**Background**

We are a hire firm that supplies drainage boards and city works departments. Their drains, culverts and ponds fill with sludge, weed and packed silt. Today men stand in the water with lances, or a large excavator breaks up the bank. We need a tethered, remote-controlled tracked dredging excavator. It must go where a person should not, dig out the hard deposit and send the loose sludge ashore.

**Goals**

- Dig the bed at least 1.5 m ahead of the tracks, with a 45 kg bucket load.
- Deliver 50 m³/h of thin slurry through 30 m of hose to a tank 3 m higher.
- Climb a 15° launching ramp with the bucket empty, and hold there if the supply or the radio link fails.
- Work on land and fully under water. Electrical parts are to be IP68.

**Constraints**

- Width no more than 1.2 m, hoses included and digging gear straight ahead, to pass our access gates.
- Mass below 1,000 kg. A truck crane with one plain hook, 2.5 m above the ground, lifts it in and out.
- Our shore station gives 105 l/min of oil at 160 bar, through ISO 7241-A couplings of 3/4 inch for pressure and 1 inch for return. It also gives 24 V, of which the machine may use 240 W, and the radio commands over RS-485.
- The slurry hose is our standard 2 1/2 inch.
- The water carries grit, fibre, bottles and gravel.
- We need 60 machines a year, at a works cost of about €45,000 each without the shore station.
- The maker is a steel fabricator of small site machinery. It has no machine that can mill a whole welded undercarriage, and at most €15,000 for tooling.

**Design reasoning**

**What the gate and the hook allow**

The 1.2 m gate shapes the machine more than anything else. I start from a stock rubber track, 180 wide with 37 links of 72 pitch, on an eleven-tooth sprocket. The wheels then stand 936 apart, and two tracks at 385 from the centre line measure 950 over all. At an estimated 760 kg the ground pressure is 7,460 N / (2 × 0.18 × 0.936 m²), about 22 kPa.

A mini excavator turns its whole house on a slewing ring. With a deck reaching 745 behind the centre and 474 to the side, the corner would sweep a radius of 883, a circle of nearly 1.8 m. The ring would also need a rotary joint for the oil, which the cost aim does not favour. So the chassis stays fixed and only the digging gear swings, 45° each way, on an upright 40 mm pin.

**Two tools that share one nose**

Packed silt needs a bucket; loose sludge needs a steady feed to a pump. One tool would do half the work, so I fit a backhoe and a low auger head. Opposite-handed flights, 296 across, draw sludge to the middle.

The pump could stand ashore, but at 50 m³/h the water runs at 4.4 m/s in a 63.5 bore. That costs about 0.3 m of head per metre of hose, so 30 m of suction hose would use up nearly all the atmosphere's 10 m. The pump therefore rides on the head and pushes.

The head opens 724 wide, less than the tracks. With motor and bearing it already spans 965; opening it to 950 would make it 1,191 and use up the gate. The operator has to overlap passes.

The pump's motor stands on the centre line, so the boom goes 160 to its right. On the centre line, the boom cylinder would come down on that motor when the boom is lowered.

**Forces at the backhoe**

All axes use the station's 160 bar. A 63 bore pushes 3,117 mm² × 16 MPa = 50 kN and pulls 34 kN. At full reach the 45 kg load and the gear's own weight ask about 2.8 kN m at the boom's foot. The cylinder's shortest lever, at the top of travel, is 115 mm and gives 5.7 kN m. The arm needs about 1 kN m and has 2.4 at its worst end. Swing has at least 4.3 kN m, against under 1 on a 15° slope. The bucket takes a 50 bore through rockers and a link, for 1.7 kN m in mid stroke.

At full reach, on its tracks alone, the machine tips early. I expect its centre of mass to be only about 0.2 m behind the front wheels' contact there, so 7.46 kN × 0.2 m / 2.1 m = 0.7 kN at the lip is enough. With the head set down as a prop the tipping edge moves forward, and it takes 7.46 kN × 0.55 m / 1.74 m = 2.4 kN. With the gear's own weight that makes about 8 kN m on the swing pin, and I size the post for that.

Boom and arm are welded boxes of laser-cut S355: 8 mm boom sides, 6 mm arm sides and 5 mm folded strips. Cast links would need patterns that the tooling money does not cover. Fishtail doublers of 12 mm carry the elbow pin. I expect the highest stress, about 300 MPa, at the very end of the boom's belly strip when the lip is pushed sideways; that is an estimate to be tested, and the fatigue life of the weld there has still to be worked out.

Apart from the swing pin, pivot pins are 25 mm, hardened and ground, in lugs reamed after welding and in bronze bushes with wiper seals. Each pin has a welded collar and a cross bolt, so it comes out alone.

**Tracks without machined beams**

Each wheel motor gives 620 N m, or 4.9 kN at the 126 mm pitch radius. The ramp asks 7.46 kN × sin 15° = 1.9 kN from both together. Spring-applied brakes of 800 N m hold 6.3 kN a side.

Nobody can mill the welded beams, so axles and idler forks go in with 2 mm of room a side. Slotted shims fill it before the bolts are tightened. A plain M20 screw sets the track tension. A recoil spring would spare the idler when a stone jams in the track, but I leave it out for cost. That stays open until the load of a jammed stone on idler, fork and screw is worked out; if they can't bear it, the spring must go in.

**Keeping the pump fed and alive**

A 192 impeller at 2,000 rpm has a rim speed of 20 m/s, and I expect about 18 m of head. Hose friction and lift ask about 12 m. Even at 18 m, 50 m³/h is 2.5 kW of water power. At 40% efficiency that is 29 N m, and the 32 cm³ motor is rated at 62.

A screen of 28 slots, each 12 wide, guards the inlet. The gap round the impeller is 14, so gravel that passes the slots also passes the pump. The slots add up to 19,800 mm², three times the inlet, and the flights pass 2 mm above to shear off fibre.

The casing is sand cast in ductile iron, because a round bowl with an inlet, an outlet and bosses is a poor weldment. The impeller is cast in 42CrMo4 and hardened to 52 HRC. Casing and impeller are the only pieces cast to our own patterns, so the tooling money goes on those and on press tools for the flights. An oil chamber behind the mechanical seal shows leakage at its drain plug.

The auger's 200 cm³ motor gives 380 N m, 2.6 kN at the flight's rim. Two 50 bore cylinders lift the head and can set the flights about 70 below the tracks.

**Oil, wires and hoses**

Pump, auger and tracks take 64 + 16 + 12 = 92 l/min, or about 102 at 90% volumetric efficiency. That leaves about 3 for the backhoe, so it hardly moves while the machine dredges. Nine proportional sections sit under the hood at the rear, where their weight balances the tools. Seven coils at once take 7 × 24 V × 1.1 A = 185 W. If the link or the 24 V fails, the spools centre, load-holding valves lock the cylinders and the track brakes close.

The backhoe's hoses lie in bows under the hood, from which swing and boom draw what they need. Slotted guides with split grommets take made-up hoses. The slurry hose slides in two hooks on the hood's left shoulder.

**Lifting, building, opening**

The rear slings to a single hook would cut into the hood if they started at deck level. The rear pair therefore starts from upright horns on the tow eyes, 800 high. The front pair starts from eyes at 422.

The chassis is welded first, then running gear, valves and control box go on. The head is built complete with pump and auger and pinned on, then the backhoe. Hoses follow, and the hood goes on last with four screws. A six-bolt hatch opens the duct under the impeller's eye. Small laser-cut pieces are tumbled; the long ones have their open edges brushed back by hand.

**Check against the brief**

- **Reach and load:** met. At bed level the lip reaches about 1.85 m ahead of the tracks, and the cylinders carry 45 kg there. That load is 0.44 kN, below the 0.7 kN that tips the machine on level ground.
- **Width:** met, at most 1,050 over the slurry hose's loop.
- **Mass:** met by estimate, at 760 kg of the 1,000 allowed. Thick plate may add some tens of kilograms; to be weighed.
- **One hook:** to be tested. The front eyes are only about 17 above my estimated centre of mass. Another 30 kg in the boom, about 1 m up, would raise that centre by 30 × 0.6 m / 790 = 23 mm. At 405 + 23 = 428 it would still hang below the plane through all four eyes, which rises toward the rear pair. Even 268 ahead of the tracks' middle, where I expect the centre of mass at full reach, that plane is 422 + 378 × 164 / 1,217 = 473 high; with the backhoe drawn in for the lift, the centre lies further back, where the plane is higher.
- **Slurry, 50 m³/h:** to be tested. I expect about 60 at 18 m, and thick sludge will lower it. How the screen copes with fibre and bottles has to be tried too.
- **Ramp:** pull and brakes met. Stability is to be tested; I expect 24° empty, but only about 9° with a full bucket at full reach, where the lowered head has to act as a prop. A guard against that is missed. Before release, the controller must be made to keep the backhoe short of full reach unless the head is down, and to refuse to raise the head while the backhoe is out there. For that it needs the angles of both, and the reach that is safe on 15° with a full bucket has still to be worked out.
- **Holding on failure:** met by layout, to be tested on the first machine.
- **Under water, IP68:** work under water is missed, as nothing keeps bucket and auger apart where the operator can't see them. The control box, glands, socket and coils are bought to seal under water; the whole is to be tested.
- **Supply:** oil to be tested, as I expect to use about 102 of the 105 l/min while dredging; electrical power met, 185 of 240 W. The couplings are the station's sizes. The RS-485 commands come in through the umbilical socket to the driver board; that link is to be tried on the first machine.
- **Slurry hose:** met, with a serrated 2 1/2 inch tail.
- **Cost and tooling:** not costed. Before release both need a costing, against €45,000 a machine at 60 a year and €15,000 for tooling. The swing post and the screw tensioner serve the cost; the welded links and having only two pieces cast to pattern serve the tooling.

The main weakness is the shared nose. The bucket can strike the auger, and the boom may go fully down only with the head lowered. There are no position sensors, so the operator must keep the tools apart by sight. Under water that fails, so before release swing, boom, arm, bucket and lift must get IP68 angle sensors, from which the controller stops the spools before the tools meet. Still to be worked out are the sensors' seats at the five pivots, their cables across the moving joints, their way into the control box, whose four glands are all taken, their inputs on the board, and the angles at which each spool has to stop. The model does not yet have these sensors, this stop or the controller's limits for the ramp.

design.py (build123d, millimetres) builds the pieces and their assembly, and ends with product, the parts list, where each made piece names the folder of its shop programs. Its other words: bodies: what moves as one, the first standing still; joins: how the copies of a body hold; joints: a tree, each at 0 in the pose drawn; loops: pins that close a linkage; couples: gears, screws, belts and cables; cables: drawn only; order: each copy with the way it comes from, and how far; show: about six seconds of the product at work; digs: goes into the ground; yearly: how many are made in a year; spec: the ratings, loads, sizes and flows of such a product; drives: what moves each axis; tools: tool points with their payload. Part 1 of 5:

FILE: design.py
"""Tethered, hydraulic, tracked dredging excavator: backhoe, auger head and slurry pump."""
import math
from collections import namedtuple

from build123d import *


# The machine drives toward -y and its left is +x. Side views are (forward, up); a link's sizes start at its pivot.

# Small blanks are tumbled. On those too long for the tumbler, the cut edges that stay open to the hand are brushed back before folding, welding and paint.
EDGE_BREAK = 0.3

# Tracks
TRACK_X, TRACK_W, TRACK_PITCH, TRACK_LINKS = 385, 180, 72, 37
TEETH = 11
WHEEL_F = (TRACK_LINKS - TEETH) * TRACK_PITCH / 4
PITCH_R = TEETH * TRACK_PITCH / (2 * math.pi)
BELT_IN, BELT_OUT, WHEEL_Z = 120, 138, 154
GUIDE_H, GUIDE_GAP, GUIDE_W = 22, 28, 16
WHEEL_T, TOOTH_TIP_R, WHEEL_HUB_D = 20, 140, 80
ROLLER_D, ROLLER_W, ROLLER_WAIST, ROLLER_FS = 116, 104, 68, (-195, 0, 195)
ROLLER_Z = WHEEL_Z - BELT_IN + ROLLER_D / 2
BEAM_GAP, BEAM_T, BEAM_BOTTOM, BEAM_TOP, BEAM_REAR, BEAM_NOSE = 116, 10, 68, 240, -310, 525
FORK_T, FORK_BACK, FORK_H, BULKHEAD_F, BULKHEAD_T = 8, 300, 60, 130, 20
RAIL_W, RAIL_H, RAIL_FS, RAIL_PLAY, FORK_LEAD = 10, 15, (262, 432), 1.5, 4  # the fork's slideway
RIB_T, RIB_W, RIB_FS = 8, 55, (-500, -215)
SLEEVE_D, SHIELD_D, SHIELD_T = 25, 64, 3
SHIM_T, SHIM_SIZE, SHIM_SLOT = 2, 50, 13  # axles and fork go in with this much room a side; packs of 0.5 to 3.5 fill it before the bolts are tightened
ROLLER_SPAN = BEAM_GAP - 2 * SHIM_T
FORK_GAP = ROLLER_SPAN - 2 * FORK_T
IDLER_SPAN = FORK_GAP - 2 * SHIM_T
WHEEL_BEARING, PUMP_BEARING, SEAL_W = (20, 47, 14), (30, 72, 19), 7  # 6204 and 6306
TRAVEL_PILOT, TRAVEL_BOLTS, TRAVEL_SQUARE, TRAVEL_FLANGE, TRAVEL_SHAFT, HUB_L = 82.55, 104.4, 130, 18, 32, 60  # four-bolt wheel motor mount
COVER_T, COVER_STAND, COVER_BOLTS = 3, 14, ((-280, 105), (-104, 105), (238, 105))
HEART = ((84, 178, 20), (116, 146, 3), (110, 232, 16), (74, 226, 10), (64, 208), (30, 214, 8), (42, 186, 15))

# Chassis and hood
CROSS_W, CROSS_H, CROSS_WALL, CROSS_F, CROSS_Z = 100, 60, 5, 250, 190
TUB_T, TUB_HALF, TUB_REAR, TUB_FRONT = 6, 260, -640, 290
TOW_EYE, SHACKLE_HOLE = (-790, 402), 30  # for a 2 t bow shackle
# It is craned by four slings from one hook, 2.5 m or more above the floor, with the backhoe drawn in; the eyes are on the frame, and above the centre of mass.
REAR_SLING, FRONT_SLING, SLING_R, SLING_HOLE = (-785, 800), (432, 422), 28, 22
DECK_Z, DECK_T, DECK_R, DECK_HALF, DECK_REAR, DECK_FRONT, DECK_SKIRT, DECK_NOTCH = 450, 8, 12, 474, -745, 395, 46, 215
HOOD_T, HOOD_R, HOOD_HALF, HOOD_REAR, HOOD_FRONT = 2.5, 3, 460, -730, 120
HOOD_WALL, HOOD_SLOPE, HOOD_RAIL = 265, 100, 125
HOOD_F, HOOD_LONG = (HOOD_FRONT + HOOD_REAR) / 2, (HOOD_FRONT - HOOD_REAR) / 2
TRAY_Z = DECK_Z + HOOD_WALL + HOOD_SLOPE + 4
BOOM_WAY, BOOM_WAY_H = 125, 100  # the shoulder is cut back where the raised boom swings
RAIL_PITCH, WINDOW_HALF, HOOD_SCREW_F, HOOD_SCREW_Z, TAB_T = 114, 270, 362, 24, 8
SILL_L, SILL_HS = 92, (28, 10)  # under the window; it ends where the bracket swings
MAST_F, MAST_FOOT, MAST_TOP, CAP_T = -565, 330, 925, 8
TRAY_NOTCH = 130  # ahead of the mast, clear of the feed hoses
INLET_Y, INLET_W, FEED_X, FEED_PITCH, SOCKET_X, CAP_REACH = -10, 120, 70, 70, 120, 140  # on the mast's cap, with a spanner's room round each union
INLET_BOLTS, FEED_PORTS = [(x, INLET_Y) for x in (44, 82)], [(FEED_X, INLET_Y + s * FEED_PITCH / 2) for s in (-1, 1)]
SOCKET_STUB, BOOT_L = 24, 45
# Pressure and return, with ISO 8434-1 unions 20S and 28L: hose, stud's thread and hexagon, union nut, ferrule, tube, height of the elbow
Feed = namedtuple("Feed", "hose stud flats nut ferrule tube rise")
FEEDS, UNION_L, ELBOW_REACH = (Feed(27, 27, 32, 36, 33, 20, 130), Feed(34, 33, 41, 41, 41, 28, 84)), 46, 85
MAST_X = -TUB_HALF - CROSS_H / 2
HOSE_WAY, TRAVEL_WAY, TUB_WAY, WAY_R, TRIM_T = (180, 170), (60, 84), (364, 136), 25, 3
BANK_X, BANK_F, BANK_PITCH, BANK_SECTIONS, BANK_FEET = 40, -318, 48, 9, (640, 80)
BANK_INLET_W, BANK_INLET_H = 84, 100
BOX_X, BOX_F, BOX_SIZE, BOX_FEET = 10, -630, (230, 170, 80), (256, 120)
LID_T, BOX_R, BOX_RIM, RIM_H, LID_SCREW_IN, LID_SEAL_IN = 4, 5, 15, 16, 5, 11

# Pivots: ground pins in reamed lugs and in bronze bushes, whose bores close by PRESS as they go in. Lugs and bosses are cut in line after welding.
PIN_D, PIN_PLAY, BUSH_D, BUSH_L, SHORT_BUSH_L, BUSH_FLANGE, BOSS_D, PRESS = 25, 0.08, 38, 30, 18, 2, 55, 0.08
BUSH_FLANGE_D, GROOVE_AT, GROOVE_W, GROOVE_DEPTH = 48, 9, 2, 0.6
WIPER_D, WIPER_W, WIPER_SINK = 32, 4, 0.5  # a lip seal in the mouth of each bush runs on the pin, so end float can't open it
PIN_SHIM_T = 0.8  # chosen at assembly for 0.2 to 0.6 of end float
COLLAR_D, COLLAR_L, COLLAR_BOLT = 45, 24, 15
EYE_D, EYE_W, EYE_GAP, LUG_T, EAR_T = 56, 40, 42, 12, 15
KING_D, KING_BUSH_D, KING_BOSS_D, KING_FLANGE, KING_LUG_T, KING_TOP = 40, 50, 70, 3, 20, 695
KING_PLAY, KEEPER_T, KEEPER_BOLTS, KING_GREASE, POST_GAP = 0.2, 6, 50, 90, 40
NIPPLE_D, NIPPLE_PITCH, NIPPLE_DEPTH = 10, 1, 8

# Backhoe
BOOM_X, SWING_F = -160, 60
FOOT, BOOM_RAM_FOOT = (165, 650), (272, 497)
FOOT_PIN_TURN = 65  # cross bolt and grease hole point up and back, square to the boom's thrust when it digs, in the pin's neutral plane
SWING_EYE, SWING_RAM_FOOT, SWING_RAM_Z = (-357, 110), (-365, -530), 556
CHEEK_T, YOKE_Z, EAR_FRONT = 15, 665, 58
BOOM_W, BOOM_T, ARM_W, ARM_T, STRIP_T, STRIP_R = 110, 8, 88, 6, 5, 10
CHEEK_GAP, EAR_GAP = BOOM_W + 2 * BUSH_FLANGE + 2, ARM_W + 2 * BUSH_FLANGE + 2
ELBOW, BOOM_RAM_EYE, ARM_RAM_FOOT = (1027, 576), (535, 355), (383, 496)
DOUBLER_T, DOUBLER_R, DOUBLER_TAILS, DOUBLER_NOTCH = 12, 40, ((820, 558), (845, 476)), (925, 545)
NOSE_T, NOSE_TOP, NOSE_BOTTOM = 8, (938, 590), (972, 533)  # the box is shut as near the elbow as the arm's sweep allows
WRIST, HEEL, BUCKET_RAM_FOOT, ROCKER_PIVOT = (109, -801), (124, 179), (248, -96), (120, -686)
KNUCKLE, BUCKET_EYE, LINK_T = (148, -32), (67, -80), 12
BUCKET_W, BUCKET_T, BUCKET_SIDE_T, LIP_T, LIP_L, LIP_ANGLE, LIP_LAND = 380, 4, 5, 10, 120, 30, 1.5
BUCKET_TUBE, BUCKET_TUBE_WALL, BUCKET_TUBE_RUN = 60, 5, 90
LIP_TIP, FLOOR_ANGLE, FLOOR_L, BUCKET_R, BUCKET_WRAP, BACK_L = (-299, -364), 6, 282, 112, 132, 125
ARM_GUIDE, GUIDE_EYE, GUIDE_SLOT, ADAPTOR_L = (78, 118), 20, 17.5, 40
BOOM_GUIDE_X = BOOM_W / 2 + 6  # the arm cylinder sinks between these guides as the arm is crowded
ELBOW_BOW, BOW_AT, BOW_SLOPE = 170, (855, 590), 18  # the bucket hoses bow sideways between their guides, 30 longer than the fully crowded arm needs
CLAMP_RUN, CLAMP_X, CLAMP_SIZE, CLAMP_SCREWS = 245, 23, (42, 30, 54), 26
WRAP_R, WRAP_ANGLE, WRAP_PITCH, WRAP_W, WRAP_T = 900, 14, 16, 12, 1.6  # spiral guard on the bucket hoses
OIL, FEED, LOOM = 16, 24, 10  # DN10 hose, DN16 hose and the coils' looms
BUCKET_TOP_T, BUCKET_TOP_RUN = 10, (-16, 116)
STRAP_ARC, PLUG_WELD_D, PLUG_WELDS, PLUG_WELD_PITCH = (-12, 24), 12, 11, 31
CUTTER_BOLTS = ((-183, -266), (-178, -312), (-225, -320))

# Cylinders: pin centres when closed, stroke, barrel's length and diameter, bore, rod, two ports (from the foot pin, angle round the barrel), angle of the feed pipe.
# The ends of their strokes are the stops of the axes.
Ram = namedtuple("Ram", "closed stroke length outside bore rod ports pipe", defaults=[None])
SWING_RAM = Ram(486.5, 285, 440, 73, 63, 35, ((85, -90), (130, -90)), -90)
BOOM_RAM = Ram(517, 262, 440, 73, 63, 35, ((105, -15), (150, -15)), -40)  # ports and pipe turned to the left, to clear the deck when swung
ARM_RAM = Ram(517, 335, 470, 73, 63, 35, ((68, 45), (420, 0)))
BUCKET_RAM = Ram(492.5, 225, 440, 62, 50, 30, ((110, 90), (385, 90)))
LIFT_RAM = Ram(316.5, 100, 270, 60, 50, 28, ((95, 90), (220, 90)))

# Auger head
LIFT, LIFT_ARM_X, LIFT_ARM_T = (365, 190), 255, 12
LIFT_RAM_FOOT, LIFT_RAM_EYE = (340, 380), (335, 208)
HEAD_GUIDE_RUNS = 65, 115  # up the left lift arm's back, two guides hold the auger's hoses clear of the track
AUGER, HEAD_HALF, END_R = (465, 22), 362, 162
LIFT_RAM_X = HEAD_HALF - EYE_GAP / 2
AUGER_TUBE, AUGER_WALL, AUGER_HALF, FLIGHT_R, FLIGHT_T, FLIGHT_PITCH, FLIGHT_SEAM = 60, 5, 344, 148, 8, 220, 0.2
SHROUD_R, SHROUD_T, SHROUD_ARC, SHROUD_IN, SHROUD_SILL = 156, 5, (135, 256), 135, 192
SCREEN_ARCS, SCREEN_SLOT, SCREEN_PITCH, SCREEN_SLOTS = ((203, 225), (227, 250)), 12, 19, 14  # over three times the inlet's area, in slots narrower than the gap round the impeller
SCREEN_T, SCREEN_W, SCREEN_ARC, SCREEN_BOLT_X, SCREEN_BOLT_ANGLES = 6, 366, (195, 255), 168, (208, 246)
SCREEN_R = SHROUD_R - SCREEN_T
DUCT_W, DUCT_T, DUCT_SIDE_T, DUCT_DROP, DUCT_FLAT = 276, 6, 4, 36, 90  # from the screen to the pump's inlet
HATCH_AT, HATCH_WAY, HATCH_RIM, HATCH_T = 97, (190, 110), 28, 4  # a hand hole under the impeller's eye
DRIVE_END, AUGER_SEAL = 16, (50, 70, 12)  # the drive hub past the tube's end, and the cassette seal on it
CARRIER_D, CARRIER_FLANGE_D, CARRIER_T, CARRIER_LIP, MAZE_GAP = 80, 134, 10, 2.5, 1
UCF_BOLTS, UCF_BORE, UCF_TURN = 92, 35, -26  # UCF207
SAE_PILOT, SAE_PILOT_H, SAE_BOLTS, SAE_TURN = 82.55, 6, 106.4, 45  # SAE A two-bolt flange
AUGER_SHAFT, AUGER_PLUG, AUGER_RIM, AUGER_KEY = 32, 48, 12, (10, 45)  # key DIN 6885: width, length
STUB_HOLE, STUB_BOLT_IN = 10.5, 24  # a cross bolt through tube, hub and stub leads the auger's thrust, either way, into the flange bearing
PIPE_D, PIPE_WALL, PIPE_R, PIPE_X, PIPE_REACH, FLANGE_T, FLANGE_BOLTS, GASKET_T = 70, 5, 65, 110, 332, 10, 110, 2
GASKET_CUT = 2.5  # squeezed to GASKET_T
HOSE_RISE, HOSE_D, HOSE_BORE, BARB_D, BARB_W, BARB_ZS, CUFF_Z, TAIL_L = 14, 76, 63.5, 65, 6, (82, 98, 114), 68, 130  # 2 1/2 inch hose
HOSE_REST = (22, 33)  # where the hose lies on the hood's left shoulder, out and up from its knee
CRADLE_W, CRADLE_FOOT, CRADLE_TIP, CRADLE_PLAY, CRADLE_FS = 40, -85, (10, 105), 2, (-200, -690)
GUARD_D, GUARD_WALL, GUARD_L, GUARD_X, GUARD_ROD, GUARD_ROD_AT = 35, 3, 105, 342, 16, 60

# Pump, with z along its shaft from the sole plate
PUMP, PUMP_LEAN, SOLE_T, SOLE_BACK = (145, -5), 8, 6, 100
CASING_R, CASING_WALL, CASING_H, CASING_FLOOR, INLET_D, CASING_BOLT_R, DRAFT = 110, 8, 100, 12, 90, 126, 1.5
OUTLET_Y, OUTLET_Z, OUTLET_X, OUTLET_BORE, SOLE_BOLTS, WEAR_D, WEAR_T = 79, 52, 142, 61, (160, 60), 200, 12
CASING_BOLT_TURN, OUTLET_FLANGE_T, OVAL_R, OVAL_EAR_R = 12, 16, 43, 15
IMPELLER_R, IMPELLER_TOP, IMPELLER_HUB, VANES, PUMP_SEAT = 96, 90, 38, 3, 22
IMPELLER_CAST_R = 98
BACK_VANES, BACK_VANE_R, BACK_VANE_GAP, BACK_VANE_H = 9, 38, 18, 4  # they pump the room behind the impeller down, which takes most of the thrust off the bearings
BACK_T, HOUSING_D, HOUSING_TOP, HOUSING_BOLT_R, HOUSING_SPIGOT, SEAL_BORE = 14, 110, 285, 46, 70, 49
PUMP_BEARING_ZS, PUMP_SHOULDERS, PUMP_SHAFT_TOP, SEAL_TOP = (161, 207), (38, 64), 252, 124
CHAMBER_ZS, CHAMBER_TOP, PLUG_Z, PLUG_L, LIP_SEAL_Z, LIP_SEAL_D = (133, 145), 157, 139, 8, 146, 47  # the oil between the two seals
SEAT_D, SEAT_L = 45, 7.5  # mechanical seal to EN 12756
BACK_SPIGOT, CORD, GLAND_W, GLAND_DEPTH, RING_ZS = 9, 3, 4, 2.35, (95.5, 107, 151)  # O-ring glands to ISO 3601
PILOT_CORD, PILOT_GLAND_W, PILOT_GLAND_DEPTH, PILOT_RING = 2, 2.7, 1.55, 3.2

# Valve driver board
BOARD_SIZE, BOARD_T, BOARD_HOLES, BOARD_Z = (190, 120), 1.6, (180, 110), 14
PLUGS, COIL_ROW, COIL_PITCH = {"power": (-86, 2.54), "bus": (-44, -17), "loop": (80, 6), "probe": (80, -12)}, 50, 17  # pin 1 of each plug


def plus(*points):
    return tuple(sum(v) for v in zip(*points))


def minus(a, b):
    return tuple(u - v for u, v in zip(a, b))


def polar(length, angle):
    return length * math.cos(math.radians(angle)), length * math.sin(math.radians(angle))


def square(across, along=None):
    return [(i * across / 2, j * (along or across) / 2) for i in (-1, 1) for j in (-1, 1)]


def circle_of(radius, count, start=0):
    return [polar(radius, start + 360 * k / count) for k in range(count)]


OUTLET = plus(PUMP, polar(OUTLET_Y, 180 - PUMP_LEAN), polar(OUTLET_Z, 90 - PUMP_LEAN))
CROSSOVER = plus(OUTLET, (0, 2 * PIPE_R))
HEADER = plus(CROSSOVER, polar(PIPE_REACH, PUMP_LEAN))
RETURN_X = OUTLET_X + GASKET_T + FLANGE_T
BUCKET_CENTRE = plus(LIP_TIP, polar(FLOOR_L, FLOOR_ANGLE), polar(BUCKET_R + 6, FLOOR_ANGLE + 90))
BACK_ANGLE = FLOOR_ANGLE + BUCKET_WRAP
LIP_BEVEL = (LIP_T - LIP_LAND) / math.tan(math.radians(LIP_ANGLE))
BEAM_FACE = BEAM_GAP / 2 + BEAM_T
KING_BOTTOM = DECK_Z + KING_LUG_T + KING_PLAY + KING_FLANGE
KING_BOSS_L = KING_TOP - DECK_Z - KING_LUG_T - 2 * KING_FLANGE - 1 - KING_PLAY
CROSS_TOP, DECK_UNDER = CROSS_Z + CROSS_H / 2, DECK_Z - DECK_T


# Sketch tools

def eye(centre, radius):
    """A corner of an outline that wraps a circle."""
    return (*centre, 0, radius)


def outline(corners, closed=True):
    """Lines and tangent arcs through corners (x, y), (x, y, fillet) and eyes, anticlockwise."""
    nodes = [(Vector(c[0], c[1]), *(*c[2:], 0, 0)[:2]) for c in corners]
    runs = []
    for (a, _, ra), (b, _, rb) in zip(nodes, nodes[1:] + nodes[:closed]):
        way = (b - a).normalized().rotate(Axis.Z, math.degrees(math.asin((ra - rb) / (b - a).length)))
        out = Vector(way.Y, -way.X)
        runs.append([a + out * ra, b + out * rb, way])
    arcs = {}
    for k in range(not closed, len(runs)):
        (point, fillet_r, wrap), before, after = nodes[k], runs[k - 1], runs[k]
        if fillet_r:
            back = fillet_r * math.tan(math.radians(before[2].get_angle(after[2])) / 2)
            before[1], after[0] = point - before[2] * back, point + after[2] * back
        if fillet_r or wrap:
            arcs[k] = [Edge.make_tangent_arc(before[1], before[2], after[0])]
    return [edge for k, run in enumerate(runs) for edge in arcs.get(k, []) + [Edge.make_line(run[0], run[1])]]


def profile(*corners):
    return Face(Wire(outline(corners)))


def band(path, thickness, radius):
    """The section of a bent strip about its middle line; radius is the inner bend radius."""
    points, faces = [Vector(*p) for p in path], []
    ways = [(b - a).normalized() for a, b in zip(points, points[1:])]
    for half in (thickness / 2, -thickness / 2):
        corners = []
        for point, u, v in zip(points, ways[:1] + ways, ways + ways[-1:]):
            p = point + Vector(-u.Y - v.Y, u.X + v.X) * (half / (1 + u.dot(v)))
            corners.append((p.X, p.Y, radius + thickness / 2 - half * math.copysign(1, u.cross(v).Z)))
        faces.append(outline(corners, closed=False))
    ends = [Edge.make_line(faces[0][k] @ -k, faces[1][k] @ -k) for k in (0, -1)]
    return upward(Face(Wire(faces[0] + faces[1] + ends)))


def upward(face):
    return face if face.normal_at().Z > 0 else -face


def sector(centre, inner, outer, start, end):
    arcs = [Edge.make_three_point_arc(*(plus(centre, polar(r, a)) for a in (start, (start + end) / 2, end))) for r in (inner, outer)]
    return upward(Face(Wire(arcs + [Edge.make_line(arcs[0] @ k, arcs[1] @ k) for k in (0, 1)])))


def holes(diameter, *centres):
    return [Face(Wire.make_circle(diameter / 2)).moved(Location(c)) for c in centres]


def window(centre, width, height, radius):
    return profile(*[(centre[0] + i * width / 2, centre[1] + j * height / 2, radius) for i, j in ((-1, -1), (1, -1), (1, 1), (-1, 1))])


def plate(shape, thickness, *cutouts):
    """A sketch with its cut-outs, extruded evenly about z = 0."""
    with BuildPart() as part:
        with BuildSketch():
            add(shape)
            for cutout in cutouts:
                add(upward(cutout), mode=Mode.SUBTRACT)
        extrude(amount=thickness / 2, both=True)
    return part.part


def broken(blank, edge, square_at=lambda rim: rim.is_closed):
    """A flat or folded blank, chamfered along both sides of its cut edges; as a rule its round holes stay square."""
    if not edge:
        return blank
    with BuildPart() as part:
        add(blank)
        owners = {}
        for face in part.faces():
            for rim in face.edges():
                owners.setdefault(rim, []).append(face)
        smooth = {rim for rim, faces in owners.items() if faces[0].normal_at(rim @ 0.5).dot(faces[-1].normal_at(rim @ 0.5)) > 0.9999}
        skins = list(part.faces().sort_by(SortBy.AREA)[-2:])
        for face in skins:
            skins += dict.fromkeys(other for rim in face.edges() if rim in smooth for other in owners[rim] if other not in skins)
        chamfer([rim for face in skins for rim in face.edges() if rim not in smooth and not square_at(rim)], edge)
    return part.part


def turned(*points):
    """A half section of (radius, z), revolved about z."""
    with BuildPart() as part:
        with BuildSketch(Plane.XZ):
            with BuildLine():
                Polyline(*points, close=True)
            make_face()
        revolve(axis=Axis.Z)
    return part.part


def sleeve(bore, outside, length, edge=1.0, start=0.0):
    r, big, end = bore / 2, outside / 2, start + length
    if not edge:
        return turned((r, start), (big, start), (big, end), (r, end))
    return turned((r, start + edge), (r + edge, start), (big - edge, start), (big, start + edge), (big, end - edge), (big - edge, end), (r + edge, end), (r, end - edge))


def rod(diameter, start, end, at=(0, 0, 0), way=(0, 0, 1)):
    return Solid.make_cylinder(diameter / 2, end - start, Plane(Vector(at) + Vector(way) * start, z_dir=way))


def block(xs, ys, zs):
    return Solid.make_box(xs[1] - xs[0], ys[1] - ys[0], zs[1] - zs[0], Plane((xs[0], ys[0], zs[0])))


def hexagon(flats, start, end):
    corner = flats / math.sqrt(3)
    drop = min(0.8 * (corner - flats / 2), (end - start) / 4)
    with BuildPart() as part:
        with BuildSketch(Plane.XY.offset(start)):
            RegularPolygon(corner, 6)
        extrude(amount=end - start)
        add(turned((0, start), (corner + 0.1, start), (corner + 0.1, end - drop), (flats / 2 - 0.1, end), (0, end)), mode=Mode.INTERSECT)
    return part.part


PITCH = {3: 0.5, 4: 0.7, 6: 1, 8: 1.25, 10: 1.5, 12: 1.75, 16: 2, 20: 2.5}
TAP_DRILL = {6: 5, 8: 6.8, 10: 8.5, 12: 10.2, 16: 14, 20: 17.5}


def tapped(size, depth, at, way):
    """A blind tapped hole that starts at a point: thread, tap drill and drill point."""
    core, deep = TAP_DRILL[size] / 2, depth + 3 * PITCH[size]
    return turned((0, 0), (size / 2, 0), (size / 2, depth), (core, depth), (core, deep), (0, deep + 0.6 * core)).moved(Plane(at, z_dir=way).location)


def grease_hole(depth, at, way):
    """The nipple's fine thread, and the drilling under it."""
    r, core = NIPPLE_D / 2, (NIPPLE_D - NIPPLE_PITCH) / 2
    return turned((0, 0), (r, 0), (r, NIPPLE_DEPTH), (core, NIPPLE_DEPTH), (core, depth), (0, depth + 0.6 * core)).moved(Plane(at, z_dir=way).location)


def keyway(width, reach, start, end):
    return block((0, reach), (-width / 2, width / 2), (start, end))


def key_shape(width, length, at, inner, outer):
    """A round-ended key or its seat on the +x side of a shaft."""
    with BuildPart() as part:
        with BuildSketch(Plane((inner, 0, at), x_dir=(0, 0, 1), z_dir=(1, 0, 0))):
            SlotOverall(length, width)
        extrude(amount=outer - inner)
    return part.part


# Undercarriage

def track_station(run):
    """The place on the line between the wheels' centres, with y pointing out of the loop, for a distance run along the pitch line from the top of the sprocket."""
    straight, bend = 2 * WHEEL_F, math.pi * PITCH_R
    turn, run = 180 * (run // (straight + bend)), run % (straight + bend)
    return Rot(0, 0, turn) * Pos(min(run, straight) - WHEEL_F, 0) * Rot(0, 0, -math.degrees(max(run - straight, 0) / PITCH_R))


def make_rubber_track():
    half = TRACK_W / 2
    with BuildPart() as link:
        for hand in (1, -1):
            for y, wide, narrow in ((BELT_OUT - 4, 30, 17), (WHEEL_Z, 25, 12)):
                with BuildSketch(Plane((0, y, 0), x_dir=(1, 0, 0), z_dir=(0, 1, 0))):
                    Polygon(*[(x, hand * z) for x, z in ((-narrow, 10), (narrow, 10), (wide, 42), (wide, half - 2), (-wide, half - 2), (-wide, 42))][::hand], align=None)
            loft()
            with BuildSketch(Plane.XY.offset(hand * (GUIDE_GAP + GUIDE_W) / 2)):  # guide lugs of the steel core
                Polygon((-9, BELT_IN - GUIDE_H), (9, BELT_IN - GUIDE_H), (15, BELT_IN + 2), (-15, BELT_IN + 2), align=None)
            extrude(amount=GUIDE_W / 2, both=True)
    with BuildPart() as part:
        with BuildSketch():
            SlotCenterToCenter(2 * WHEEL_F, 2 * BELT_OUT)
            SlotCenterToCenter(2 * WHEEL_F, 2 * BELT_IN, mode=Mode.SUBTRACT)
        extrude(amount=half, both=True)
        add([solid.moved(track_station((k + 0.5) * TRACK_PITCH)) for k in range(TRACK_LINKS) for solid in link.part.solids()])
        add([block((-19, 19), (BELT_IN - 5, BELT_OUT + 3), (-13, 13)).moved(track_station(k * TRACK_PITCH)) for k in range(TRACK_LINKS)], mode=Mode.SUBTRACT)
    return part.part


def make_sprocket():
    tooth = ((BELT_IN - 0.2, -16.3), (BELT_IN - 0.2, -7.5), (TOOTH_TIP_R, -3), (TOOTH_TIP_R, 3), (BELT_IN - 0.2, 7.5))
    corners = [(*polar(r, 90 + a + 360 * k / TEETH), 4 if abs(a) < 10 else 0) for k in range(TEETH) for r, a in tooth]
    return plate(profile(*corners), WHEEL_T, *holes(WHEEL_HUB_D + 0.4, (0, 0)), *holes(30, *circle_of(80, 6)))


def make_sprocket_hub():  # keyway DIN 6885
    with BuildPart() as part:
        add(sleeve(TRAVEL_SHAFT, WHEEL_HUB_D, HUB_L, start=-HUB_L / 2))
        add(keyway(10, TRAVEL_SHAFT / 2 + 3.3, -HUB_L, HUB_L), mode=Mode.SUBTRACT)
    return part.part


TRAVEL_PORT = 110
TRAVEL_HOSE_X = TRACK_X - BEAM_FACE - TRAVEL_PORT


def make_travel_motor():  # its disc brake is at the tail
    with BuildPart() as part:
        with BuildSketch():
            RectangleRounded(TRAVEL_SQUARE, TRAVEL_SQUARE, 16)
            add(holes(13.5, *square(TRAVEL_BOLTS)), mode=Mode.SUBTRACT)
        extrude(amount=-TRAVEL_FLANGE)
        add([rod(TRAVEL_PILOT, 0, 24), rod(104, -120, -TRAVEL_FLANGE), rod(112, -165, -120), rod(124, -215, -165), rod(96, -228, -215), block((-36, 36), (40, 66), (-145, -75))])
        add(rod(TRAVEL_SHAFT + 8.1, -60, 24), mode=Mode.SUBTRACT)
        add([rod(22, 66, 90, (x, 0, -TRAVEL_PORT), (0, 1, 0)) for x in (-18, 18)])
    return part.part


def make_travel_shaft():
    shoulder = BEAM_FACE - HUB_L / 2
    with BuildPart() as part:
        add([rod(TRAVEL_SHAFT + 8, -59.9, shoulder), rod(TRAVEL_SHAFT - 0.02, shoulder, shoulder + HUB_L - 2), rod(20, shoulder + HUB_L - 2, shoulder + HUB_L + 33)])
        add(key_shape(9.97, 45, shoulder + HUB_L / 2, 10, TRAVEL_SHAFT / 2 + 3))
    return part.part


def make_hub_washer():
    return plate(holes(60, (0, 0))[0], 6, *holes(21, (0, 0)))


def bearing_bore(width):
    """The inside of a wheel, packed with grease: a seal and a 2RS bearing from each end, against shoulders."""
    seat, shoulder = WHEEL_BEARING[1] / 2 - 0.01, width / 2 - SEAL_W - WHEEL_BEARING[2] - 1
    top = [(seat + 1, width / 2), (seat, width / 2 - 1), (seat, shoulder), (seat - 3.5, shoulder)]
    return top + [(r, -z) for r, z in top[::-1]]


def make_roller():
    tread, waist, half, inner = ROLLER_D / 2, ROLLER_WAIST / 2, ROLLER_W / 2, GUIDE_GAP / 2 + GUIDE_W + 2
    top = [(waist, inner), (tread, inner), (tread, half - 2), (tread - 2, half)]
    return turned(*[(r, -z) for r, z in top[::-1]], *top, *bearing_bore(ROLLER_W))


def make_idler_hub():
    r, half = WHEEL_HUB_D / 2, (IDLER_SPAN - ROLLER_SPAN + ROLLER_W) / 2
    return turned((r - 1, -half), (r, 1 - half), (r, half - 1), (r - 1, half), *bearing_bore(2 * half))


def make_idler():
    return plate(holes(2 * BELT_IN - 0.2, (0, 0))[0], WHEEL_T, *holes(WHEEL_HUB_D + 0.4, (0, 0)), *holes(44, *circle_of(80, 6)))


def seat_of(span):
    """Where the bearings of an axle of that length stand."""
    return (span - ROLLER_SPAN + ROLLER_W) / 2 - SEAL_W - WHEEL_BEARING[2] - 1


def axle(span):
    r, shoulder = WHEEL_BEARING[0] / 2, seat_of(span)
    top = [(r + 2.5, shoulder), (r, shoulder), (r, span / 2 - 0.6), (r - 0.6, span / 2), (0, span / 2)]
    with BuildPart() as part:
        add(turned(*[(x, -z) for x, z in top[::-1]], *top))
        add([tapped(12, 26, (0, 0, s * span / 2), (0, 0, -s)) for s in (1, -1)], mode=Mode.SUBTRACT)
    return part.part


def make_roller_axle():
    return axle(ROLLER_SPAN)


def make_idler_axle():
    return axle(IDLER_SPAN)


def make_seal_sleeve():  # the seal's track; it holds the bearing on its shoulder, and its flange keeps grit off the lip behind a grease-filled gap
    r, big, shield, length = WHEEL_BEARING[0] / 2 + 0.04, SLEEVE_D / 2, SHIELD_D / 2, ROLLER_SPAN / 2 - seat_of(ROLLER_SPAN) - WHEEL_BEARING[2]
    return turned((r, 0.3), (r + 0.3, 0), (big - 0.6, 0), (big, 1), (big, length - SHIELD_T), (shield, length - SHIELD_T), (shield, length - 0.5), (shield - 0.5, length), (r + 0.3, length), (r, length - 0.3))


def beam_plate(rear, *cutouts):
    nose = [(BEAM_NOSE - 45, BEAM_BOTTOM), (BEAM_NOSE, BEAM_BOTTOM + 45), (BEAM_NOSE, BEAM_TOP - 45), (BEAM_NOSE - 45, BEAM_TOP)]
    return plate(profile(*nose, *rear), BEAM_T, *holes(13.5, *[(f, ROLLER_Z) for f in ROLLER_FS]), window((WHEEL_F - 10, WHEEL_Z), 70, 13.5, 6), *cutouts)


def make_inner_beam(edge=EDGE_BREAK):
    motor = (-WHEEL_F, WHEEL_Z)
    return broken(beam_plate([eye(motor, BEAM_TOP - WHEEL_Z + 2)], *holes(TRAVEL_PILOT + 0.45, motor), *holes(13.5, *[plus(motor, p) for p in square(TRAVEL_BOLTS)])), edge)


def make_outer_beam(edge=EDGE_BREAK):
    return broken(beam_plate([(BEAM_REAR, BEAM_TOP, 5), (BEAM_REAR, BEAM_BOTTOM, 5)], window((75, 165), 90, 110, 15)), edge)


def make_beam_top():
    return plate(window(((BEAM_REAR + FORK_BACK + 30) / 2, 0), FORK_BACK + 30 - BEAM_REAR, BEAM_GAP, 0), TUB_T)


def make_motor_rib():  # above and below a travel motor, against the track's pull
    rear, front = RIB_FS
    return plate(profile((rear, 0), (front, 0), (front, RIB_W, 5), (rear + 90, RIB_W, 60), (rear, 15, 5)), RIB_T)


def make_fork_rail():
    with BuildPart() as part:
        Box(RAIL_W, RAIL_H, RAIL_FS[1] - RAIL_FS[0])
    return part.part


def make_bulkhead():
    top = BEAM_TOP - 6 - TUB_T - WHEEL_Z
    return plate(window((0, (top - 24) / 2), BEAM_GAP, top + 24, 0), BULKHEAD_T, *holes(20, (0, 0)))


def make_fork_cheek():
    back, half = FORK_BACK - WHEEL_F, FORK_H / 2
    corners = (back, FORK_LEAD - half), (back + 3 * FORK_LEAD, -half), eye((0, 0), half), (back + 3 * FORK_LEAD, half), (back, half - FORK_LEAD)
    return plate(profile(*corners), FORK_T, *holes(13.5, (0, 0)))


def make_axle_shim():  # pushed in over the loose bolt
    return plate(window((0, 0), SHIM_SIZE, SHIM_SIZE, 5), SHIM_T, *holes(SHIM_SLOT, (0, 0)), window((0, SHIM_SIZE / 2), SHIM_SLOT, SHIM_SIZE, 0))


def make_fork_back():
    return plate(window((0, 0), FORK_GAP, FORK_H - 12, 0), CHEEK_T)


def make_side_cover(edge=EDGE_BREAK):
    corners = (-300, 76, 4), (520, 76, 20), (570, 136, 60), (562, 196, 60), (500, 252, 10), (-300, 252, 4)  # clear of the belt as it sags and as the idler is set back
    return broken(plate(profile(*corners), COVER_T, profile(*HEART), *holes(11, *COVER_BOLTS)), edge)


def make_cover_boss():
    return sleeve(10, 30, COVER_STAND, 0)


def box_section(length):
    with BuildPart() as part:
        with BuildSketch():
            RectangleRounded(CROSS_W, CROSS_H, 2 * CROSS_WALL)
            RectangleRounded(CROSS_W - 2 * CROSS_WALL, CROSS_H - 2 * CROSS_WALL, CROSS_WALL, mode=Mode.SUBTRACT)
        extrude(amount=length / 2, both=True)
    return part.part


def make_cross_member():
    return box_section(2 * (TRACK_X - BEAM_FACE))


def make_tub_side(edge=EDGE_BREAK):
    front = TUB_FRONT - TUB_T
    corners = (-CROSS_F - 70, CROSS_TOP), (front, CROSS_TOP), (front, DECK_UNDER), (TUB_REAR, DECK_UNDER), (TUB_REAR, MAST_FOOT - 20, 10), (MAST_F, CROSS_TOP + 32, 40), (-CROSS_F - 110, CROSS_TOP + 32, 40)
    return broken(plate(profile(*corners), TUB_T, *[window((f, 335), 200, 110, 40) for f in (-190, 90)]), edge)


def make_tow_eye(edge=EDGE_BREAK):  # for the recovery rope and the stocking grips of umbilical and slurry hose; its horn holds a rear sling clear of the hood
    lap, low, behind = TUB_REAR + 120, DECK_UNDER - 90, DECK_REAR - 6
    corners = eye(TOW_EYE, 36), (TUB_REAR - 40, low, 100), (lap, low, 15), (lap, DECK_UNDER), (behind, DECK_UNDER, 6), eye(REAR_SLING, SLING_R)
    return broken(plate(profile(*corners), LUG_T, *holes(SHACKLE_HOLE, TOW_EYE), *holes(SLING_HOLE, REAR_SLING)), edge, lambda rim: False)


def make_lifting_eye():  # on an outrigger's end, behind the deck's skirt
    rear, low = TUB_FRONT - TUB_T - CROSS_W - 8, DECK_UNDER - CROSS_H + 8
    corners = (rear, DECK_UNDER), (rear, low, 5), (TUB_FRONT + 5, low, 20), (LIFT_RAM_FOOT[0], low + 8, 60), eye(FRONT_SLING, SLING_R), (DECK_FRONT + 4, DECK_UNDER, 6)
    return plate(profile(*corners), LUG_T, *holes(SLING_HOLE, FRONT_SLING))


TUB_WAY_AT, HOSE_WAY_AT, TRAVEL_WAYS_AT = (52, 345), (145, 95), [(s * TRAVEL_HOSE_X, WHEEL_F) for s in (-1, 1)]


def make_tub_front(edge=EDGE_BREAK):
    return broken(plate(window((0, (CROSS_TOP + DECK_UNDER) / 2), 2 * TUB_HALF, DECK_UNDER - CROSS_TOP, 0), TUB_T, window(TUB_WAY_AT, *TUB_WAY, WAY_R)), edge)


OUTRIGGER_L = 170


def make_outrigger():  # carries a lift cylinder's lugs and a lifting eye
    return box_section(OUTRIGGER_L)


def edge_trim(size, thickness):
    """A rubber lining for a hose way in a plate, with its flange on top."""
    with BuildPart() as part:
        for grow, start, end in ((0, 0, -thickness), (6, 0, 2), (1, -thickness, -thickness - 2)):
            extrude(window((0, 0), size[0] + 2 * grow, size[1] + 2 * grow, WAY_R + grow).moved(Pos(0, 0, start)), end - start, (0, 0, 1))
        extrude(window((0, 0), size[0] - 2 * TRIM_T, size[1] - 2 * TRIM_T, WAY_R - TRIM_T), thickness + 2, both=True, mode=Mode.SUBTRACT)
    return part.part


def make_deck_trim():
    return edge_trim(HOSE_WAY, DECK_T)


def make_travel_trim():
    return edge_trim(TRAVEL_WAY, DECK_T)


def make_tub_trim():
    return edge_trim(TUB_WAY, TUB_T)


def make_deck(edge=EDGE_BREAK):
    half, z = DECK_HALF - DECK_T / 2, -DECK_T / 2
    with BuildPart() as part:
        with BuildSketch(Plane.XZ.offset(DECK_REAR)):
            add(band([(-half, -DECK_SKIRT), (-half, z), (half, z), (half, -DECK_SKIRT)], DECK_T, DECK_R))
        extrude(amount=DECK_FRONT - DECK_REAR)
        with BuildSketch():
            add(window((0, -TUB_FRONT - 108), 2 * DECK_NOTCH, 200, 20))
            add([window(HOSE_WAY_AT, *HOSE_WAY, WAY_R), *[window(p, *TRAVEL_WAY, WAY_R) for p in TRAVEL_WAYS_AT]])  # hose ways
            add(window((MAST_X - 0.2, -MAST_F), CROSS_H + 0.4, CROSS_W + 0.4, 2 * CROSS_WALL))  # the mast goes through
            add(holes(KING_D - 4, (BOOM_X, -SWING_F)))  # to drive the king pin out
            add(holes(11, *[(BANK_X + x, y - BANK_F) for x, y in square(*BANK_FEET)]))
            add(holes(9, *[(BOX_X + x, y - BOX_F) for x, y in square(*BOX_FEET)]))
        extrude(amount=-DECK_T, mode=Mode.SUBTRACT)
    return broken(part.part, edge)


def make_hood_tab():
    return plate(profile((-22, 0), (22, 0), (22, 44, 8), (-22, 44, 8)), TAB_T, *holes(8, (0, HOOD_SCREW_Z + 4)))


def make_pivot_lug():
    back = CROSS_F + CROSS_W / 2 - LIFT[0]
    return plate(profile((back, -20), eye((0, 0), 30), (back, 20)), LUG_T, *holes(PIN_D, (0, 0)))


def make_ram_lug():
    top, back = DECK_UNDER - LIFT_RAM_FOOT[1], TUB_FRONT - TUB_T - LIFT_RAM_FOOT[0]
    return plate(profile(eye((0, 0), 30), (12, top), (back, top), (back, top - CROSS_H), (back - 80, top - CROSS_H), (back - 80, top - CROSS_H - 12)), LUG_T, *holes(PIN_D, (0, 0)))


FIXTURE_HOLES = (-85, 60), (62, 60), (-85, 220), (62, 220)


def make_swing_foot():
    corners = (-120, 260, 15), (-120, 10, 15), (-52, 10, 10), eye((0, 0), 40), (52, 10, 10), (90, 10, 15), (90, 260, 15)
    return plate(profile(*corners), KING_LUG_T, *holes(KING_D, (0, 0)), *holes(9, *FIXTURE_HOLES))


def make_swing_lug():
    return plate(profile((-44, 170, 8), eye((0, 0), 40), (44, 170, 8)), KING_LUG_T, *holes(KING_D, (0, 0)), *holes(10, *[(s * KEEPER_BOLTS / 2, 42) for s in (1, -1)]))


POST_H, POST_FRONT = KING_TOP - DECK_Z - KING_LUG_T, -72


def make_swing_post():
    return plate(profile((-248, 0), (POST_FRONT, 0), (POST_FRONT, POST_H), (-160, POST_H)), CHEEK_T)


def make_post_web():
    return plate(window((0, POST_H / 2), POST_GAP, POST_H, 0), CHEEK_T)


def make_king_pin():
    r, top = KING_D / 2 - PIN_PLAY / 2, KING_TOP + KING_LUG_T - DECK_Z
    with BuildPart() as part:
        add(turned((0, 0.5), (r - 2, 0.5), (r, 2.5), (r, top + 14), (r - 1, top + 15), (0, top + 15)))
        add(block((-r, r), (r - 6, r), (top - 0.2, top + KEEPER_T + 0.4)), mode=Mode.SUBTRACT)
        add(grease_hole(KING_GREASE + 4, (0, 0, top + 15), (0, 0, -1)), mode=Mode.SUBTRACT)
        add(rod(4, 0, r, (0, 0, top + 15 - KING_GREASE), (1, 0, 0)), mode=Mode.SUBTRACT)
    return part.part


def make_king_keeper():
    return plate(window((0, 36.2), 80, 44, 4), KEEPER_T, *holes(11, *[(s * KEEPER_BOLTS / 2, 42) for s in (1, -1)]))


def make_mast():
    return box_section(MAST_TOP - MAST_FOOT)


def make_mast_lug():
    x, y = MAST_X - SWING_RAM_FOOT[0], SWING_RAM_FOOT[1] - MAST_F
    corners = eye((0, 0), 32), (x + 50, y - 70, 15), (x + 50, y + 70, 15), (x - 50, y + 70, 15)
    return plate(profile(*corners), EAR_T, *holes(PIN_D, (0, 0)), window((x, y), CROSS_H + 0.4, CROSS_W + 0.4, 2 * CROSS_WALL))


def make_mast_cap():
    corners = (-40, -80, 6), (CAP_REACH, -80, 6), (CAP_REACH, 59, 6), (-40, 59, 6)
    return plate(profile(*corners), CAP_T, *holes(9, *INLET_BOLTS), *holes(50, *FEED_PORTS), *holes(20.5, (SOCKET_X, INLET_Y)))


# Hood

def rail_hole(x, up):
    z, s = HOOD_WALL + HOOD_SLOPE + 62, 1 if up else -1
    return profile(*[(x + s * u, z + s * v, r) for u, v, r in ((-38, -31, 13), (38, -31, 13), (25, 8, 50), (0, 41, 12), (-25, 8, 50))])


def hood_panel(half, lap, rail_holes, first_up, edge, screws=(), opening=None):
    """Wall, shoulder and rail in one sheet: x along it, y inward, z up. Its ends are mitred; lap covers the neighbour's edge."""
    t, r, top = HOOD_T, HOOD_R, HOOD_WALL + HOOD_SLOPE + HOOD_RAIL
    knee = HOOD_WALL - (r + t) * math.tan(math.pi / 8)
    neck = HOOD_WALL + HOOD_SLOPE + r * math.tan(math.pi / 8)
    slope = HOOD_SLOPE * math.sqrt(2) - (2 * r + t) * math.tan(math.pi / 8)
    wall, rail = half - t - 0.1 + lap, half - HOOD_SLOPE - t - 0.1 + lap
    low, high = half - t - 1.1, half - HOOD_SLOPE - t - 0.1
    shoulder = Plane((0, *plus((r + t, knee), polar(r + t, 135))), x_dir=(1, 0, 0), z_dir=(0, -1, 1))
    slant = broken(plate(profile((-low, 0), (low, 0), (high, slope), (-high, slope)), t), edge, lambda rim: abs((rim % 0.5).X) > 0.999)
    with BuildPart() as part:
        with BuildSketch(Plane.XZ):
            add(profile((-wall, 0), (wall, 0), (wall, knee - 4), (low, knee), (-low, knee), (-wall, knee - 4)))
            for cutout in holes(9, *screws):
                add(cutout, mode=Mode.SUBTRACT)
        extrude(amount=-t)
        extrude(Plane.YZ * sector((r + t, knee), r, r + t, 135, 180), low, both=True)
        add(shoulder.offset(-t / 2) * slant)
        extrude(Plane.YZ * sector((HOOD_SLOPE - r, neck), r, r + t, -45, 0), high, both=True)
        with BuildSketch(Plane.XZ.offset(-HOOD_SLOPE)):
            add(profile((-high, neck), (high, neck), (rail, neck + 4), (rail, top), (-rail, top), (-rail, neck + 4)))
            for k in range(rail_holes):
                add(rail_hole((k - (rail_holes - 1) / 2) * RAIL_PITCH, (k + first_up) % 2), mode=Mode.SUBTRACT)
        extrude(amount=-t)
        if opening:
            left, right = opening - WINDOW_HALF, opening + WINDOW_HALF
            add(block((left, right), (-1, t + 1.5), (0, HOOD_WALL + 1.5)), mode=Mode.SUBTRACT)
            way = [(opening + x, y, radius) for x, y, radius in ((BOOM_WAY + 30, 34, 30), (BOOM_WAY, BOOM_WAY_H, 30), (-BOOM_WAY, BOOM_WAY_H, 30), (-BOOM_WAY - 30, 34, 30))]
            extrude(shoulder * profile((left, -8), (right, -8), (right, 34, 28), *way, (left, 34, 28)), t + 1, both=True, mode=Mode.SUBTRACT)

    def seam(rim):  # the shoulder's ends are broken already; the bends' ends and those under a lap lie in the corner weld
        middle = rim @ 0.5
        return abs(middle.X) > half - middle.Y - 2 * (t + r) and middle.Z > t and not (lap and abs((rim % 0.5).Z) > 0.999)

    return broken(part.part, edge, lambda rim: rim.is_closed or seam(rim))


def make_hood_side(edge=EDGE_BREAK):
    return hood_panel(HOOD_LONG, HOOD_T + 0.1, 5, 0, edge, [(s * HOOD_SCREW_F, HOOD_SCREW_Z + 4) for s in (1, -1)])


def make_hood_front(edge=EDGE_BREAK):
    return hood_panel(HOOD_HALF, 0, 6, 0, edge, opening=BOOM_X)


def make_hood_rear(edge=EDGE_BREAK):
    return hood_panel(HOOD_HALF, 0, 6, 1, edge)


def make_hood_tray():
    x, y = HOOD_HALF - HOOD_SLOPE - HOOD_T - 0.1, HOOD_LONG - HOOD_SLOPE - HOOD_T - 0.1
    left, right, front = MAST_X - 46, MAST_X + CAP_REACH + 6, HOOD_F - MAST_F - TRAY_NOTCH
    corners = (-x, -y), (x, -y), (x, y), (right, y), (right, front, 8), (left, front, 8), (left, y), (-x, y)
    return plate(profile(*corners), HOOD_T, *holes(20, *[(s * (x - 35), 35 - y) for s in (1, -1)]))  # drains

def make_window_sill():  # stays on the deck when the hood is lifted
    return plate(profile((0, 0), (SILL_L, 0), (SILL_L, SILL_HS[1], 4), (SILL_L / 2, SILL_HS[0], 40), (0, SILL_HS[0])), STRIP_T)


def make_umbilical_horn():  # a fairlead only: the tow eyes take the umbilical's pull
    return plate(profile((-80, -30, 3), (80, -30, 3), (80, 0), (18, 38, 40), (-35, 38, 40), (-80, 0)), STRIP_T, window((-5, 14), 40, 12, 5))


def make_hose_cradle():  # the slurry hose slides in this hook as the head lifts; it is laid in down the hood's shoulder
    reach = (HOSE_D + STRIP_T) / 2
    under, wall, lip = plus(HOSE_REST, polar(reach, -45)), STRIP_T / 2, HOSE_REST[0] + reach + CRADLE_PLAY
    return plate(band([(wall, CRADLE_FOOT), *[(x, under[1] + x - under[0]) for x in (wall, lip)], (lip, CRADLE_TIP[1]), CRADLE_TIP], STRIP_T, STRIP_R), CRADLE_W)


# Pins, bushes and bosses

def grease_ways(span, head):
    """Where the grease leaves a pin: between its two bushes or, in a rocker pin, into each of them."""
    return [24 - span, -24] if head else [-span / 2]


def pin(span, head=0, solid=False):
    """Through lugs that span so far, with its collar end at z > 0 and, unless it is solid, its grease nipple at the other."""
    r, top, end = (PIN_D - PIN_PLAY) / 2, COLLAR_L + 1, -span - (head or 1)
    foot = [(r + 4.5, end), (r + 5.5, end + 1), (r + 5.5, -span), (r, -span)] if head else [(r - 1, end), (r, end + 1)]
    grease = [] if solid else grease_ways(span, head)
    with BuildPart() as part:
        add(turned((0, end), *foot, (r, top - 1), (r - 1, top), (0, top)))
        if grease:
            add(grease_hole(grease[-1] - end + 4, (0, 0, end), (0, 0, 1)), mode=Mode.SUBTRACT)
        add([rod(8.5, -r, r, (0, 0, COLLAR_BOLT), (1, 0, 0)), *[rod(4, 0, r, (0, 0, z), (1, 0, 0)) for z in grease]], mode=Mode.SUBTRACT)
    return part.part


SPAN = {"Lift pin": EYE_GAP + 2 * LUG_T, "Swing pin": EYE_GAP + 2 * EAR_T, "Arm pin": ARM_W, "Boom pin": BOOM_W, "Elbow pin": BOOM_W + 2 * DOUBLER_T,
        "Bucket pin": EAR_GAP + 2 * LINK_T, "Rocker pin": EAR_GAP + 2 * LINK_T, "Foot pin": CHEEK_GAP + 2 * CHEEK_T, "Ram pin": CHEEK_GAP + 2 * CHEEK_T}
PIN_HEAD = 6
SOLID_PINS = "Arm pin", "Ram pin"  # greased through the nipple in the cylinder's eye


def make_lift_pin():
    return pin(SPAN["Lift pin"])


def make_swing_pin():
    return pin(SPAN["Swing pin"])


def make_arm_pin():
    return pin(SPAN["Arm pin"], solid=True)


def make_boom_pin():
    return pin(SPAN["Boom pin"])


def make_elbow_pin():
    return pin(SPAN["Elbow pin"])


def make_bucket_pin():
    return pin(SPAN["Bucket pin"])


def make_rocker_pin():  # its head keeps the left rocker on
    return pin(SPAN["Rocker pin"], PIN_HEAD)


def make_foot_pin():
    return pin(SPAN["Foot pin"])


def make_ram_pin():  # at the boom cylinder's foot
    return pin(SPAN["Ram pin"], solid=True)


def make_collar():
    with BuildPart() as part:
        add(sleeve(PIN_D, COLLAR_D, COLLAR_L))
        add(rod(8.5, -COLLAR_D, COLLAR_D, (0, 0, COLLAR_BOLT), (1, 0, 0)), mode=Mode.SUBTRACT)
    return part.part


def flanged_bush(bore, outside, length, flange_d, flange_t, sealed=False):
    r, big, seat, floor = (bore + PRESS) / 2, (outside + PRESS) / 2, WIPER_D / 2, flange_t - WIPER_SINK - WIPER_W
    mouth = [(seat + 0.4, flange_t), (seat, flange_t - 0.5), (seat, floor), (r + 0.3, floor), (r, floor - 0.3)] if sealed else [(r + 0.5, flange_t), (r, flange_t - 0.5)]
    return turned((r, 0.5 - length), (r + 0.5, -length), (big - 0.6, -length), (big, 1.5 - length), (big, 0), (flange_d / 2, 0), (flange_d / 2, flange_t), *mouth)


def plain_bush(length):
    return flanged_bush(PIN_D, BUSH_D, length - 0.5, BUSH_FLANGE_D, BUSH_FLANGE, sealed=True)


def grooved_bush(length):
    with BuildPart() as part:
        add(plain_bush(length))
        add(rod(PIN_D + PRESS + 2 * GROOVE_DEPTH, -GROOVE_AT - GROOVE_W / 2, GROOVE_W / 2 - GROOVE_AT), mode=Mode.SUBTRACT)
    return part.part


def make_bush():
    return grooved_bush(BUSH_L)


def make_short_bush():
    return grooved_bush(SHORT_BUSH_L)


def wiper(outside):
    """Its lip points along z, out of the pivot: grease gets out, and grit can't get in."""
    r, big = (PIN_D - PIN_PLAY) / 2 - 0.02, outside / 2 + 0.02
    return turned((r + 0.8, 0), (big - 0.3, 0), (big, 0.5), (big, WIPER_W), (r + 0.5, WIPER_W), (r, WIPER_W - 0.5), (r, WIPER_W - 2))


def make_pivot_seal():
    return wiper(WIPER_D)


def make_knuckle_seal():  # shuts a knuckle boss toward the rod's eye
    return wiper(BUSH_D)


def make_pin_shim():
    return sleeve(PIN_D + 0.4, BUSH_FLANGE_D, PIN_SHIM_T, 0)


def make_king_bush():
    return flanged_bush(KING_D, KING_BUSH_D, 40, 64, KING_FLANGE)


def make_boom_boss():
    return sleeve(BUSH_D, BOSS_D, BOOM_W, start=-BOOM_W / 2)


def make_arm_boss():
    return sleeve(BUSH_D, BOSS_D, ARM_W, start=-ARM_W / 2)


def make_knuckle_boss():
    return sleeve(BUSH_D, BOSS_D, (ARM_W - EYE_GAP) / 2)


def make_lift_boss():
    return sleeve(BUSH_D, BOSS_D, 2 * SHORT_BUSH_L, start=-SHORT_BUSH_L)


def make_king_boss():
    return sleeve(KING_BUSH_D, KING_BOSS_D, KING_BOSS_L)


def make_cheek_spacer():
    return sleeve(PIN_D, COLLAR_D, (CHEEK_GAP - EYE_GAP) / 2)


def make_boom_spacer():
    return sleeve(PIN_D, COLLAR_D, (BOOM_W - EYE_GAP) / 2 - BOOM_T)


def make_arm_spacer():
    return sleeve(PIN_D, COLLAR_D, (ARM_W - EYE_GAP) / 2 - ARM_T)


# Swing bracket, boom, arm, linkage and bucket

def make_bracket_cheek():
    ram = minus(BOOM_RAM_FOOT, FOOT)
    corners = (-117, -174, 4), (30, -174, 20), (50, -190, 20), eye(ram, 37), eye((0, 0), 40), (-117, 34, 6)
    return plate(profile(*corners), CHEEK_T, *holes(PIN_D, (0, 0), ram))


def yoke(front):
    half = CHEEK_GAP / 2
    return plate(profile((-half, -front), (half, -front), (half, 12), eye((0, 0), 48), (-half, 12)), EAR_T, *holes(KING_BOSS_D + 0.4, (0, 0)))


def make_bracket_yoke():
    return yoke(52)


def make_ear_yoke():  # backs a swing ear over its whole root
    return yoke(SWING_EYE[1] + EAR_FRONT - SWING_F)


def make_swing_ear():
    cheek = BOOM_X - CHEEK_GAP / 2 - CHEEK_T - SWING_EYE[0]
    return plate(profile(eye((0, 0), 35), (50, -EAR_FRONT, 120), (cheek, -EAR_FRONT), (cheek, 35), (60, 18, 100)), EAR_T, *holes(PIN_D, (0, 0)))


BOOM_NECK = (640, 510, 900)
BOOM_CORNERS = eye((0, 0), 42), (420, 228, 1500), (715, 422, 1300), eye(ELBOW, 46), BOOM_NECK, (468, 503, 20), (432, 534, 20), (335, 522, 30), (282, 418, 80)


def make_boom_side(edge=EDGE_BREAK):
    return broken(plate(profile(*BOOM_CORNERS), BOOM_T, *holes(BOSS_D + 0.4, (0, 0)), *holes(PIN_D, ELBOW, BOOM_RAM_EYE, ARM_RAM_FOOT)), edge)


BOOM_BACK = (2, 38), (312, 428), (640, 498), NOSE_TOP
BOOM_BELLY = (38, -5), (250, 140), (520, 410), (620, 375), NOSE_BOTTOM
BACK_SLOPE = math.degrees(math.atan2(*minus(BOOM_BACK[1], BOOM_BACK[0])[::-1]))
CLAMP_AT = plus(BOOM_BACK[0], polar(CLAMP_RUN, BACK_SLOPE), polar(STRIP_T / 2, BACK_SLOPE + 90))


def make_boom_back():
    with BuildPart() as part:
        add(plate(band(BOOM_BACK, STRIP_T, STRIP_R), BOOM_W - 2 * BOOM_T))
        add([rod(6, -STRIP_T, 0, (*CLAMP_AT, i * CLAMP_X + j * CLAMP_SCREWS / 2), (*polar(1, BACK_SLOPE + 90), 0)) for i in (-1, 1) for j in (-1, 1)], mode=Mode.SUBTRACT)
    return part.part


def make_boom_clamp():  # a bucket hose below and an arm hose above; its halves are drawn as one
    width, length, high = CLAMP_SIZE
    with BuildPart() as part:
        with BuildSketch():
            RectangleRounded(width, length, 6)
            add(holes(6.6, *[(s * CLAMP_SCREWS / 2, 0) for s in (-1, 1)]), mode=Mode.SUBTRACT)
        extrude(amount=high)
        add([rod(OIL, -length, length, (0, 0, k * high / 4), (0, 1, 0)) for k in (1, 3)], mode=Mode.SUBTRACT)
    return part.part


def make_spiral_wrap():
    """A band wound tight round a hose that starts along z and bends toward +x."""
    turns = int((math.radians(WRAP_ANGLE) * WRAP_R - WRAP_W) / WRAP_PITCH)

    def rim(radius, ahead):
        points = []
        for k in range(12 * turns + 1):
            u, v = polar(radius, 30 * k)
            x, z = polar(WRAP_R - u, math.degrees((ahead + WRAP_PITCH * k / 12) / WRAP_R))
            points.append(Vector(WRAP_R - x, v, z))
        return Edge.make_spline(points, parameters=list(range(len(points))))

    rims = [rim(OIL / 2 - 0.2 + r, ahead) for r, ahead in ((0, 0), (WRAP_T, 0), (WRAP_T, WRAP_W), (0, WRAP_W))]
    sides = [Face.make_surface_from_curves(a, b) for a, b in zip(rims, rims[1:] + rims[:1])]
    return Solid(Shell(sides + [Face(Wire.make_polygon([edge @ end for edge in rims])) for end in (0, 1)])).fix()


def make_boom_belly():  # the recess for the cylinder
    return plate(band(BOOM_BELLY, STRIP_T, STRIP_R), BOOM_W - 2 * BOOM_T)


def make_nose_doubler():  # welded all round; its fishtail leads the fork's load gently into the box
    top, bottom = DOUBLER_TAILS
    return plate(profile(eye(ELBOW, DOUBLER_R), (*top, 6), (*DOUBLER_NOTCH, 10), (*bottom, 6)), DOUBLER_T, *holes(PIN_D, ELBOW))


BELLY_SLOPE, TOP_SLOPE = (math.degrees(math.atan2(*minus(path[-1], path[-2])[::-1])) for path in (BOOM_BELLY, BOOM_BACK))
NOSE_EDGE = plus(NOSE_TOP, polar(-STRIP_T, TOP_SLOPE), polar(STRIP_T / 2, TOP_SLOPE - 90))
NOSE_H = Vector(minus(NOSE_EDGE, NOSE_BOTTOM)).dot(Vector(polar(1, BELLY_SLOPE + 90))) - STRIP_T / 2


def make_nose_plate():  # square on the belly; its cut corners vent and drain the box
    return plate(window((0, -NOSE_H / 2), BOOM_W - 2 * BOOM_T, NOSE_H, 6), NOSE_T)


def make_hose_guide():  # a made-up hose goes in through the slot, and a split grommet keeps it there
    return plate(profile((-20, 0), (20, 0), (20, 38, 10), (-20, 38, 10)), ARM_T, *holes(25, (0, GUIDE_EYE)), window((0, GUIDE_EYE + 15), GUIDE_SLOT, 30, 0))


def make_grommet():  # grips the hose, so that nothing slides in a guide
    grip = OIL / 2 - 0.2
    return turned((grip, -4), (grip + 1, -5), (12.5, -5), (13.5, -3), (12.5, -3), (12.5, 3), (15, 3), (15, 5), (grip + 1, 5), (grip, 4))
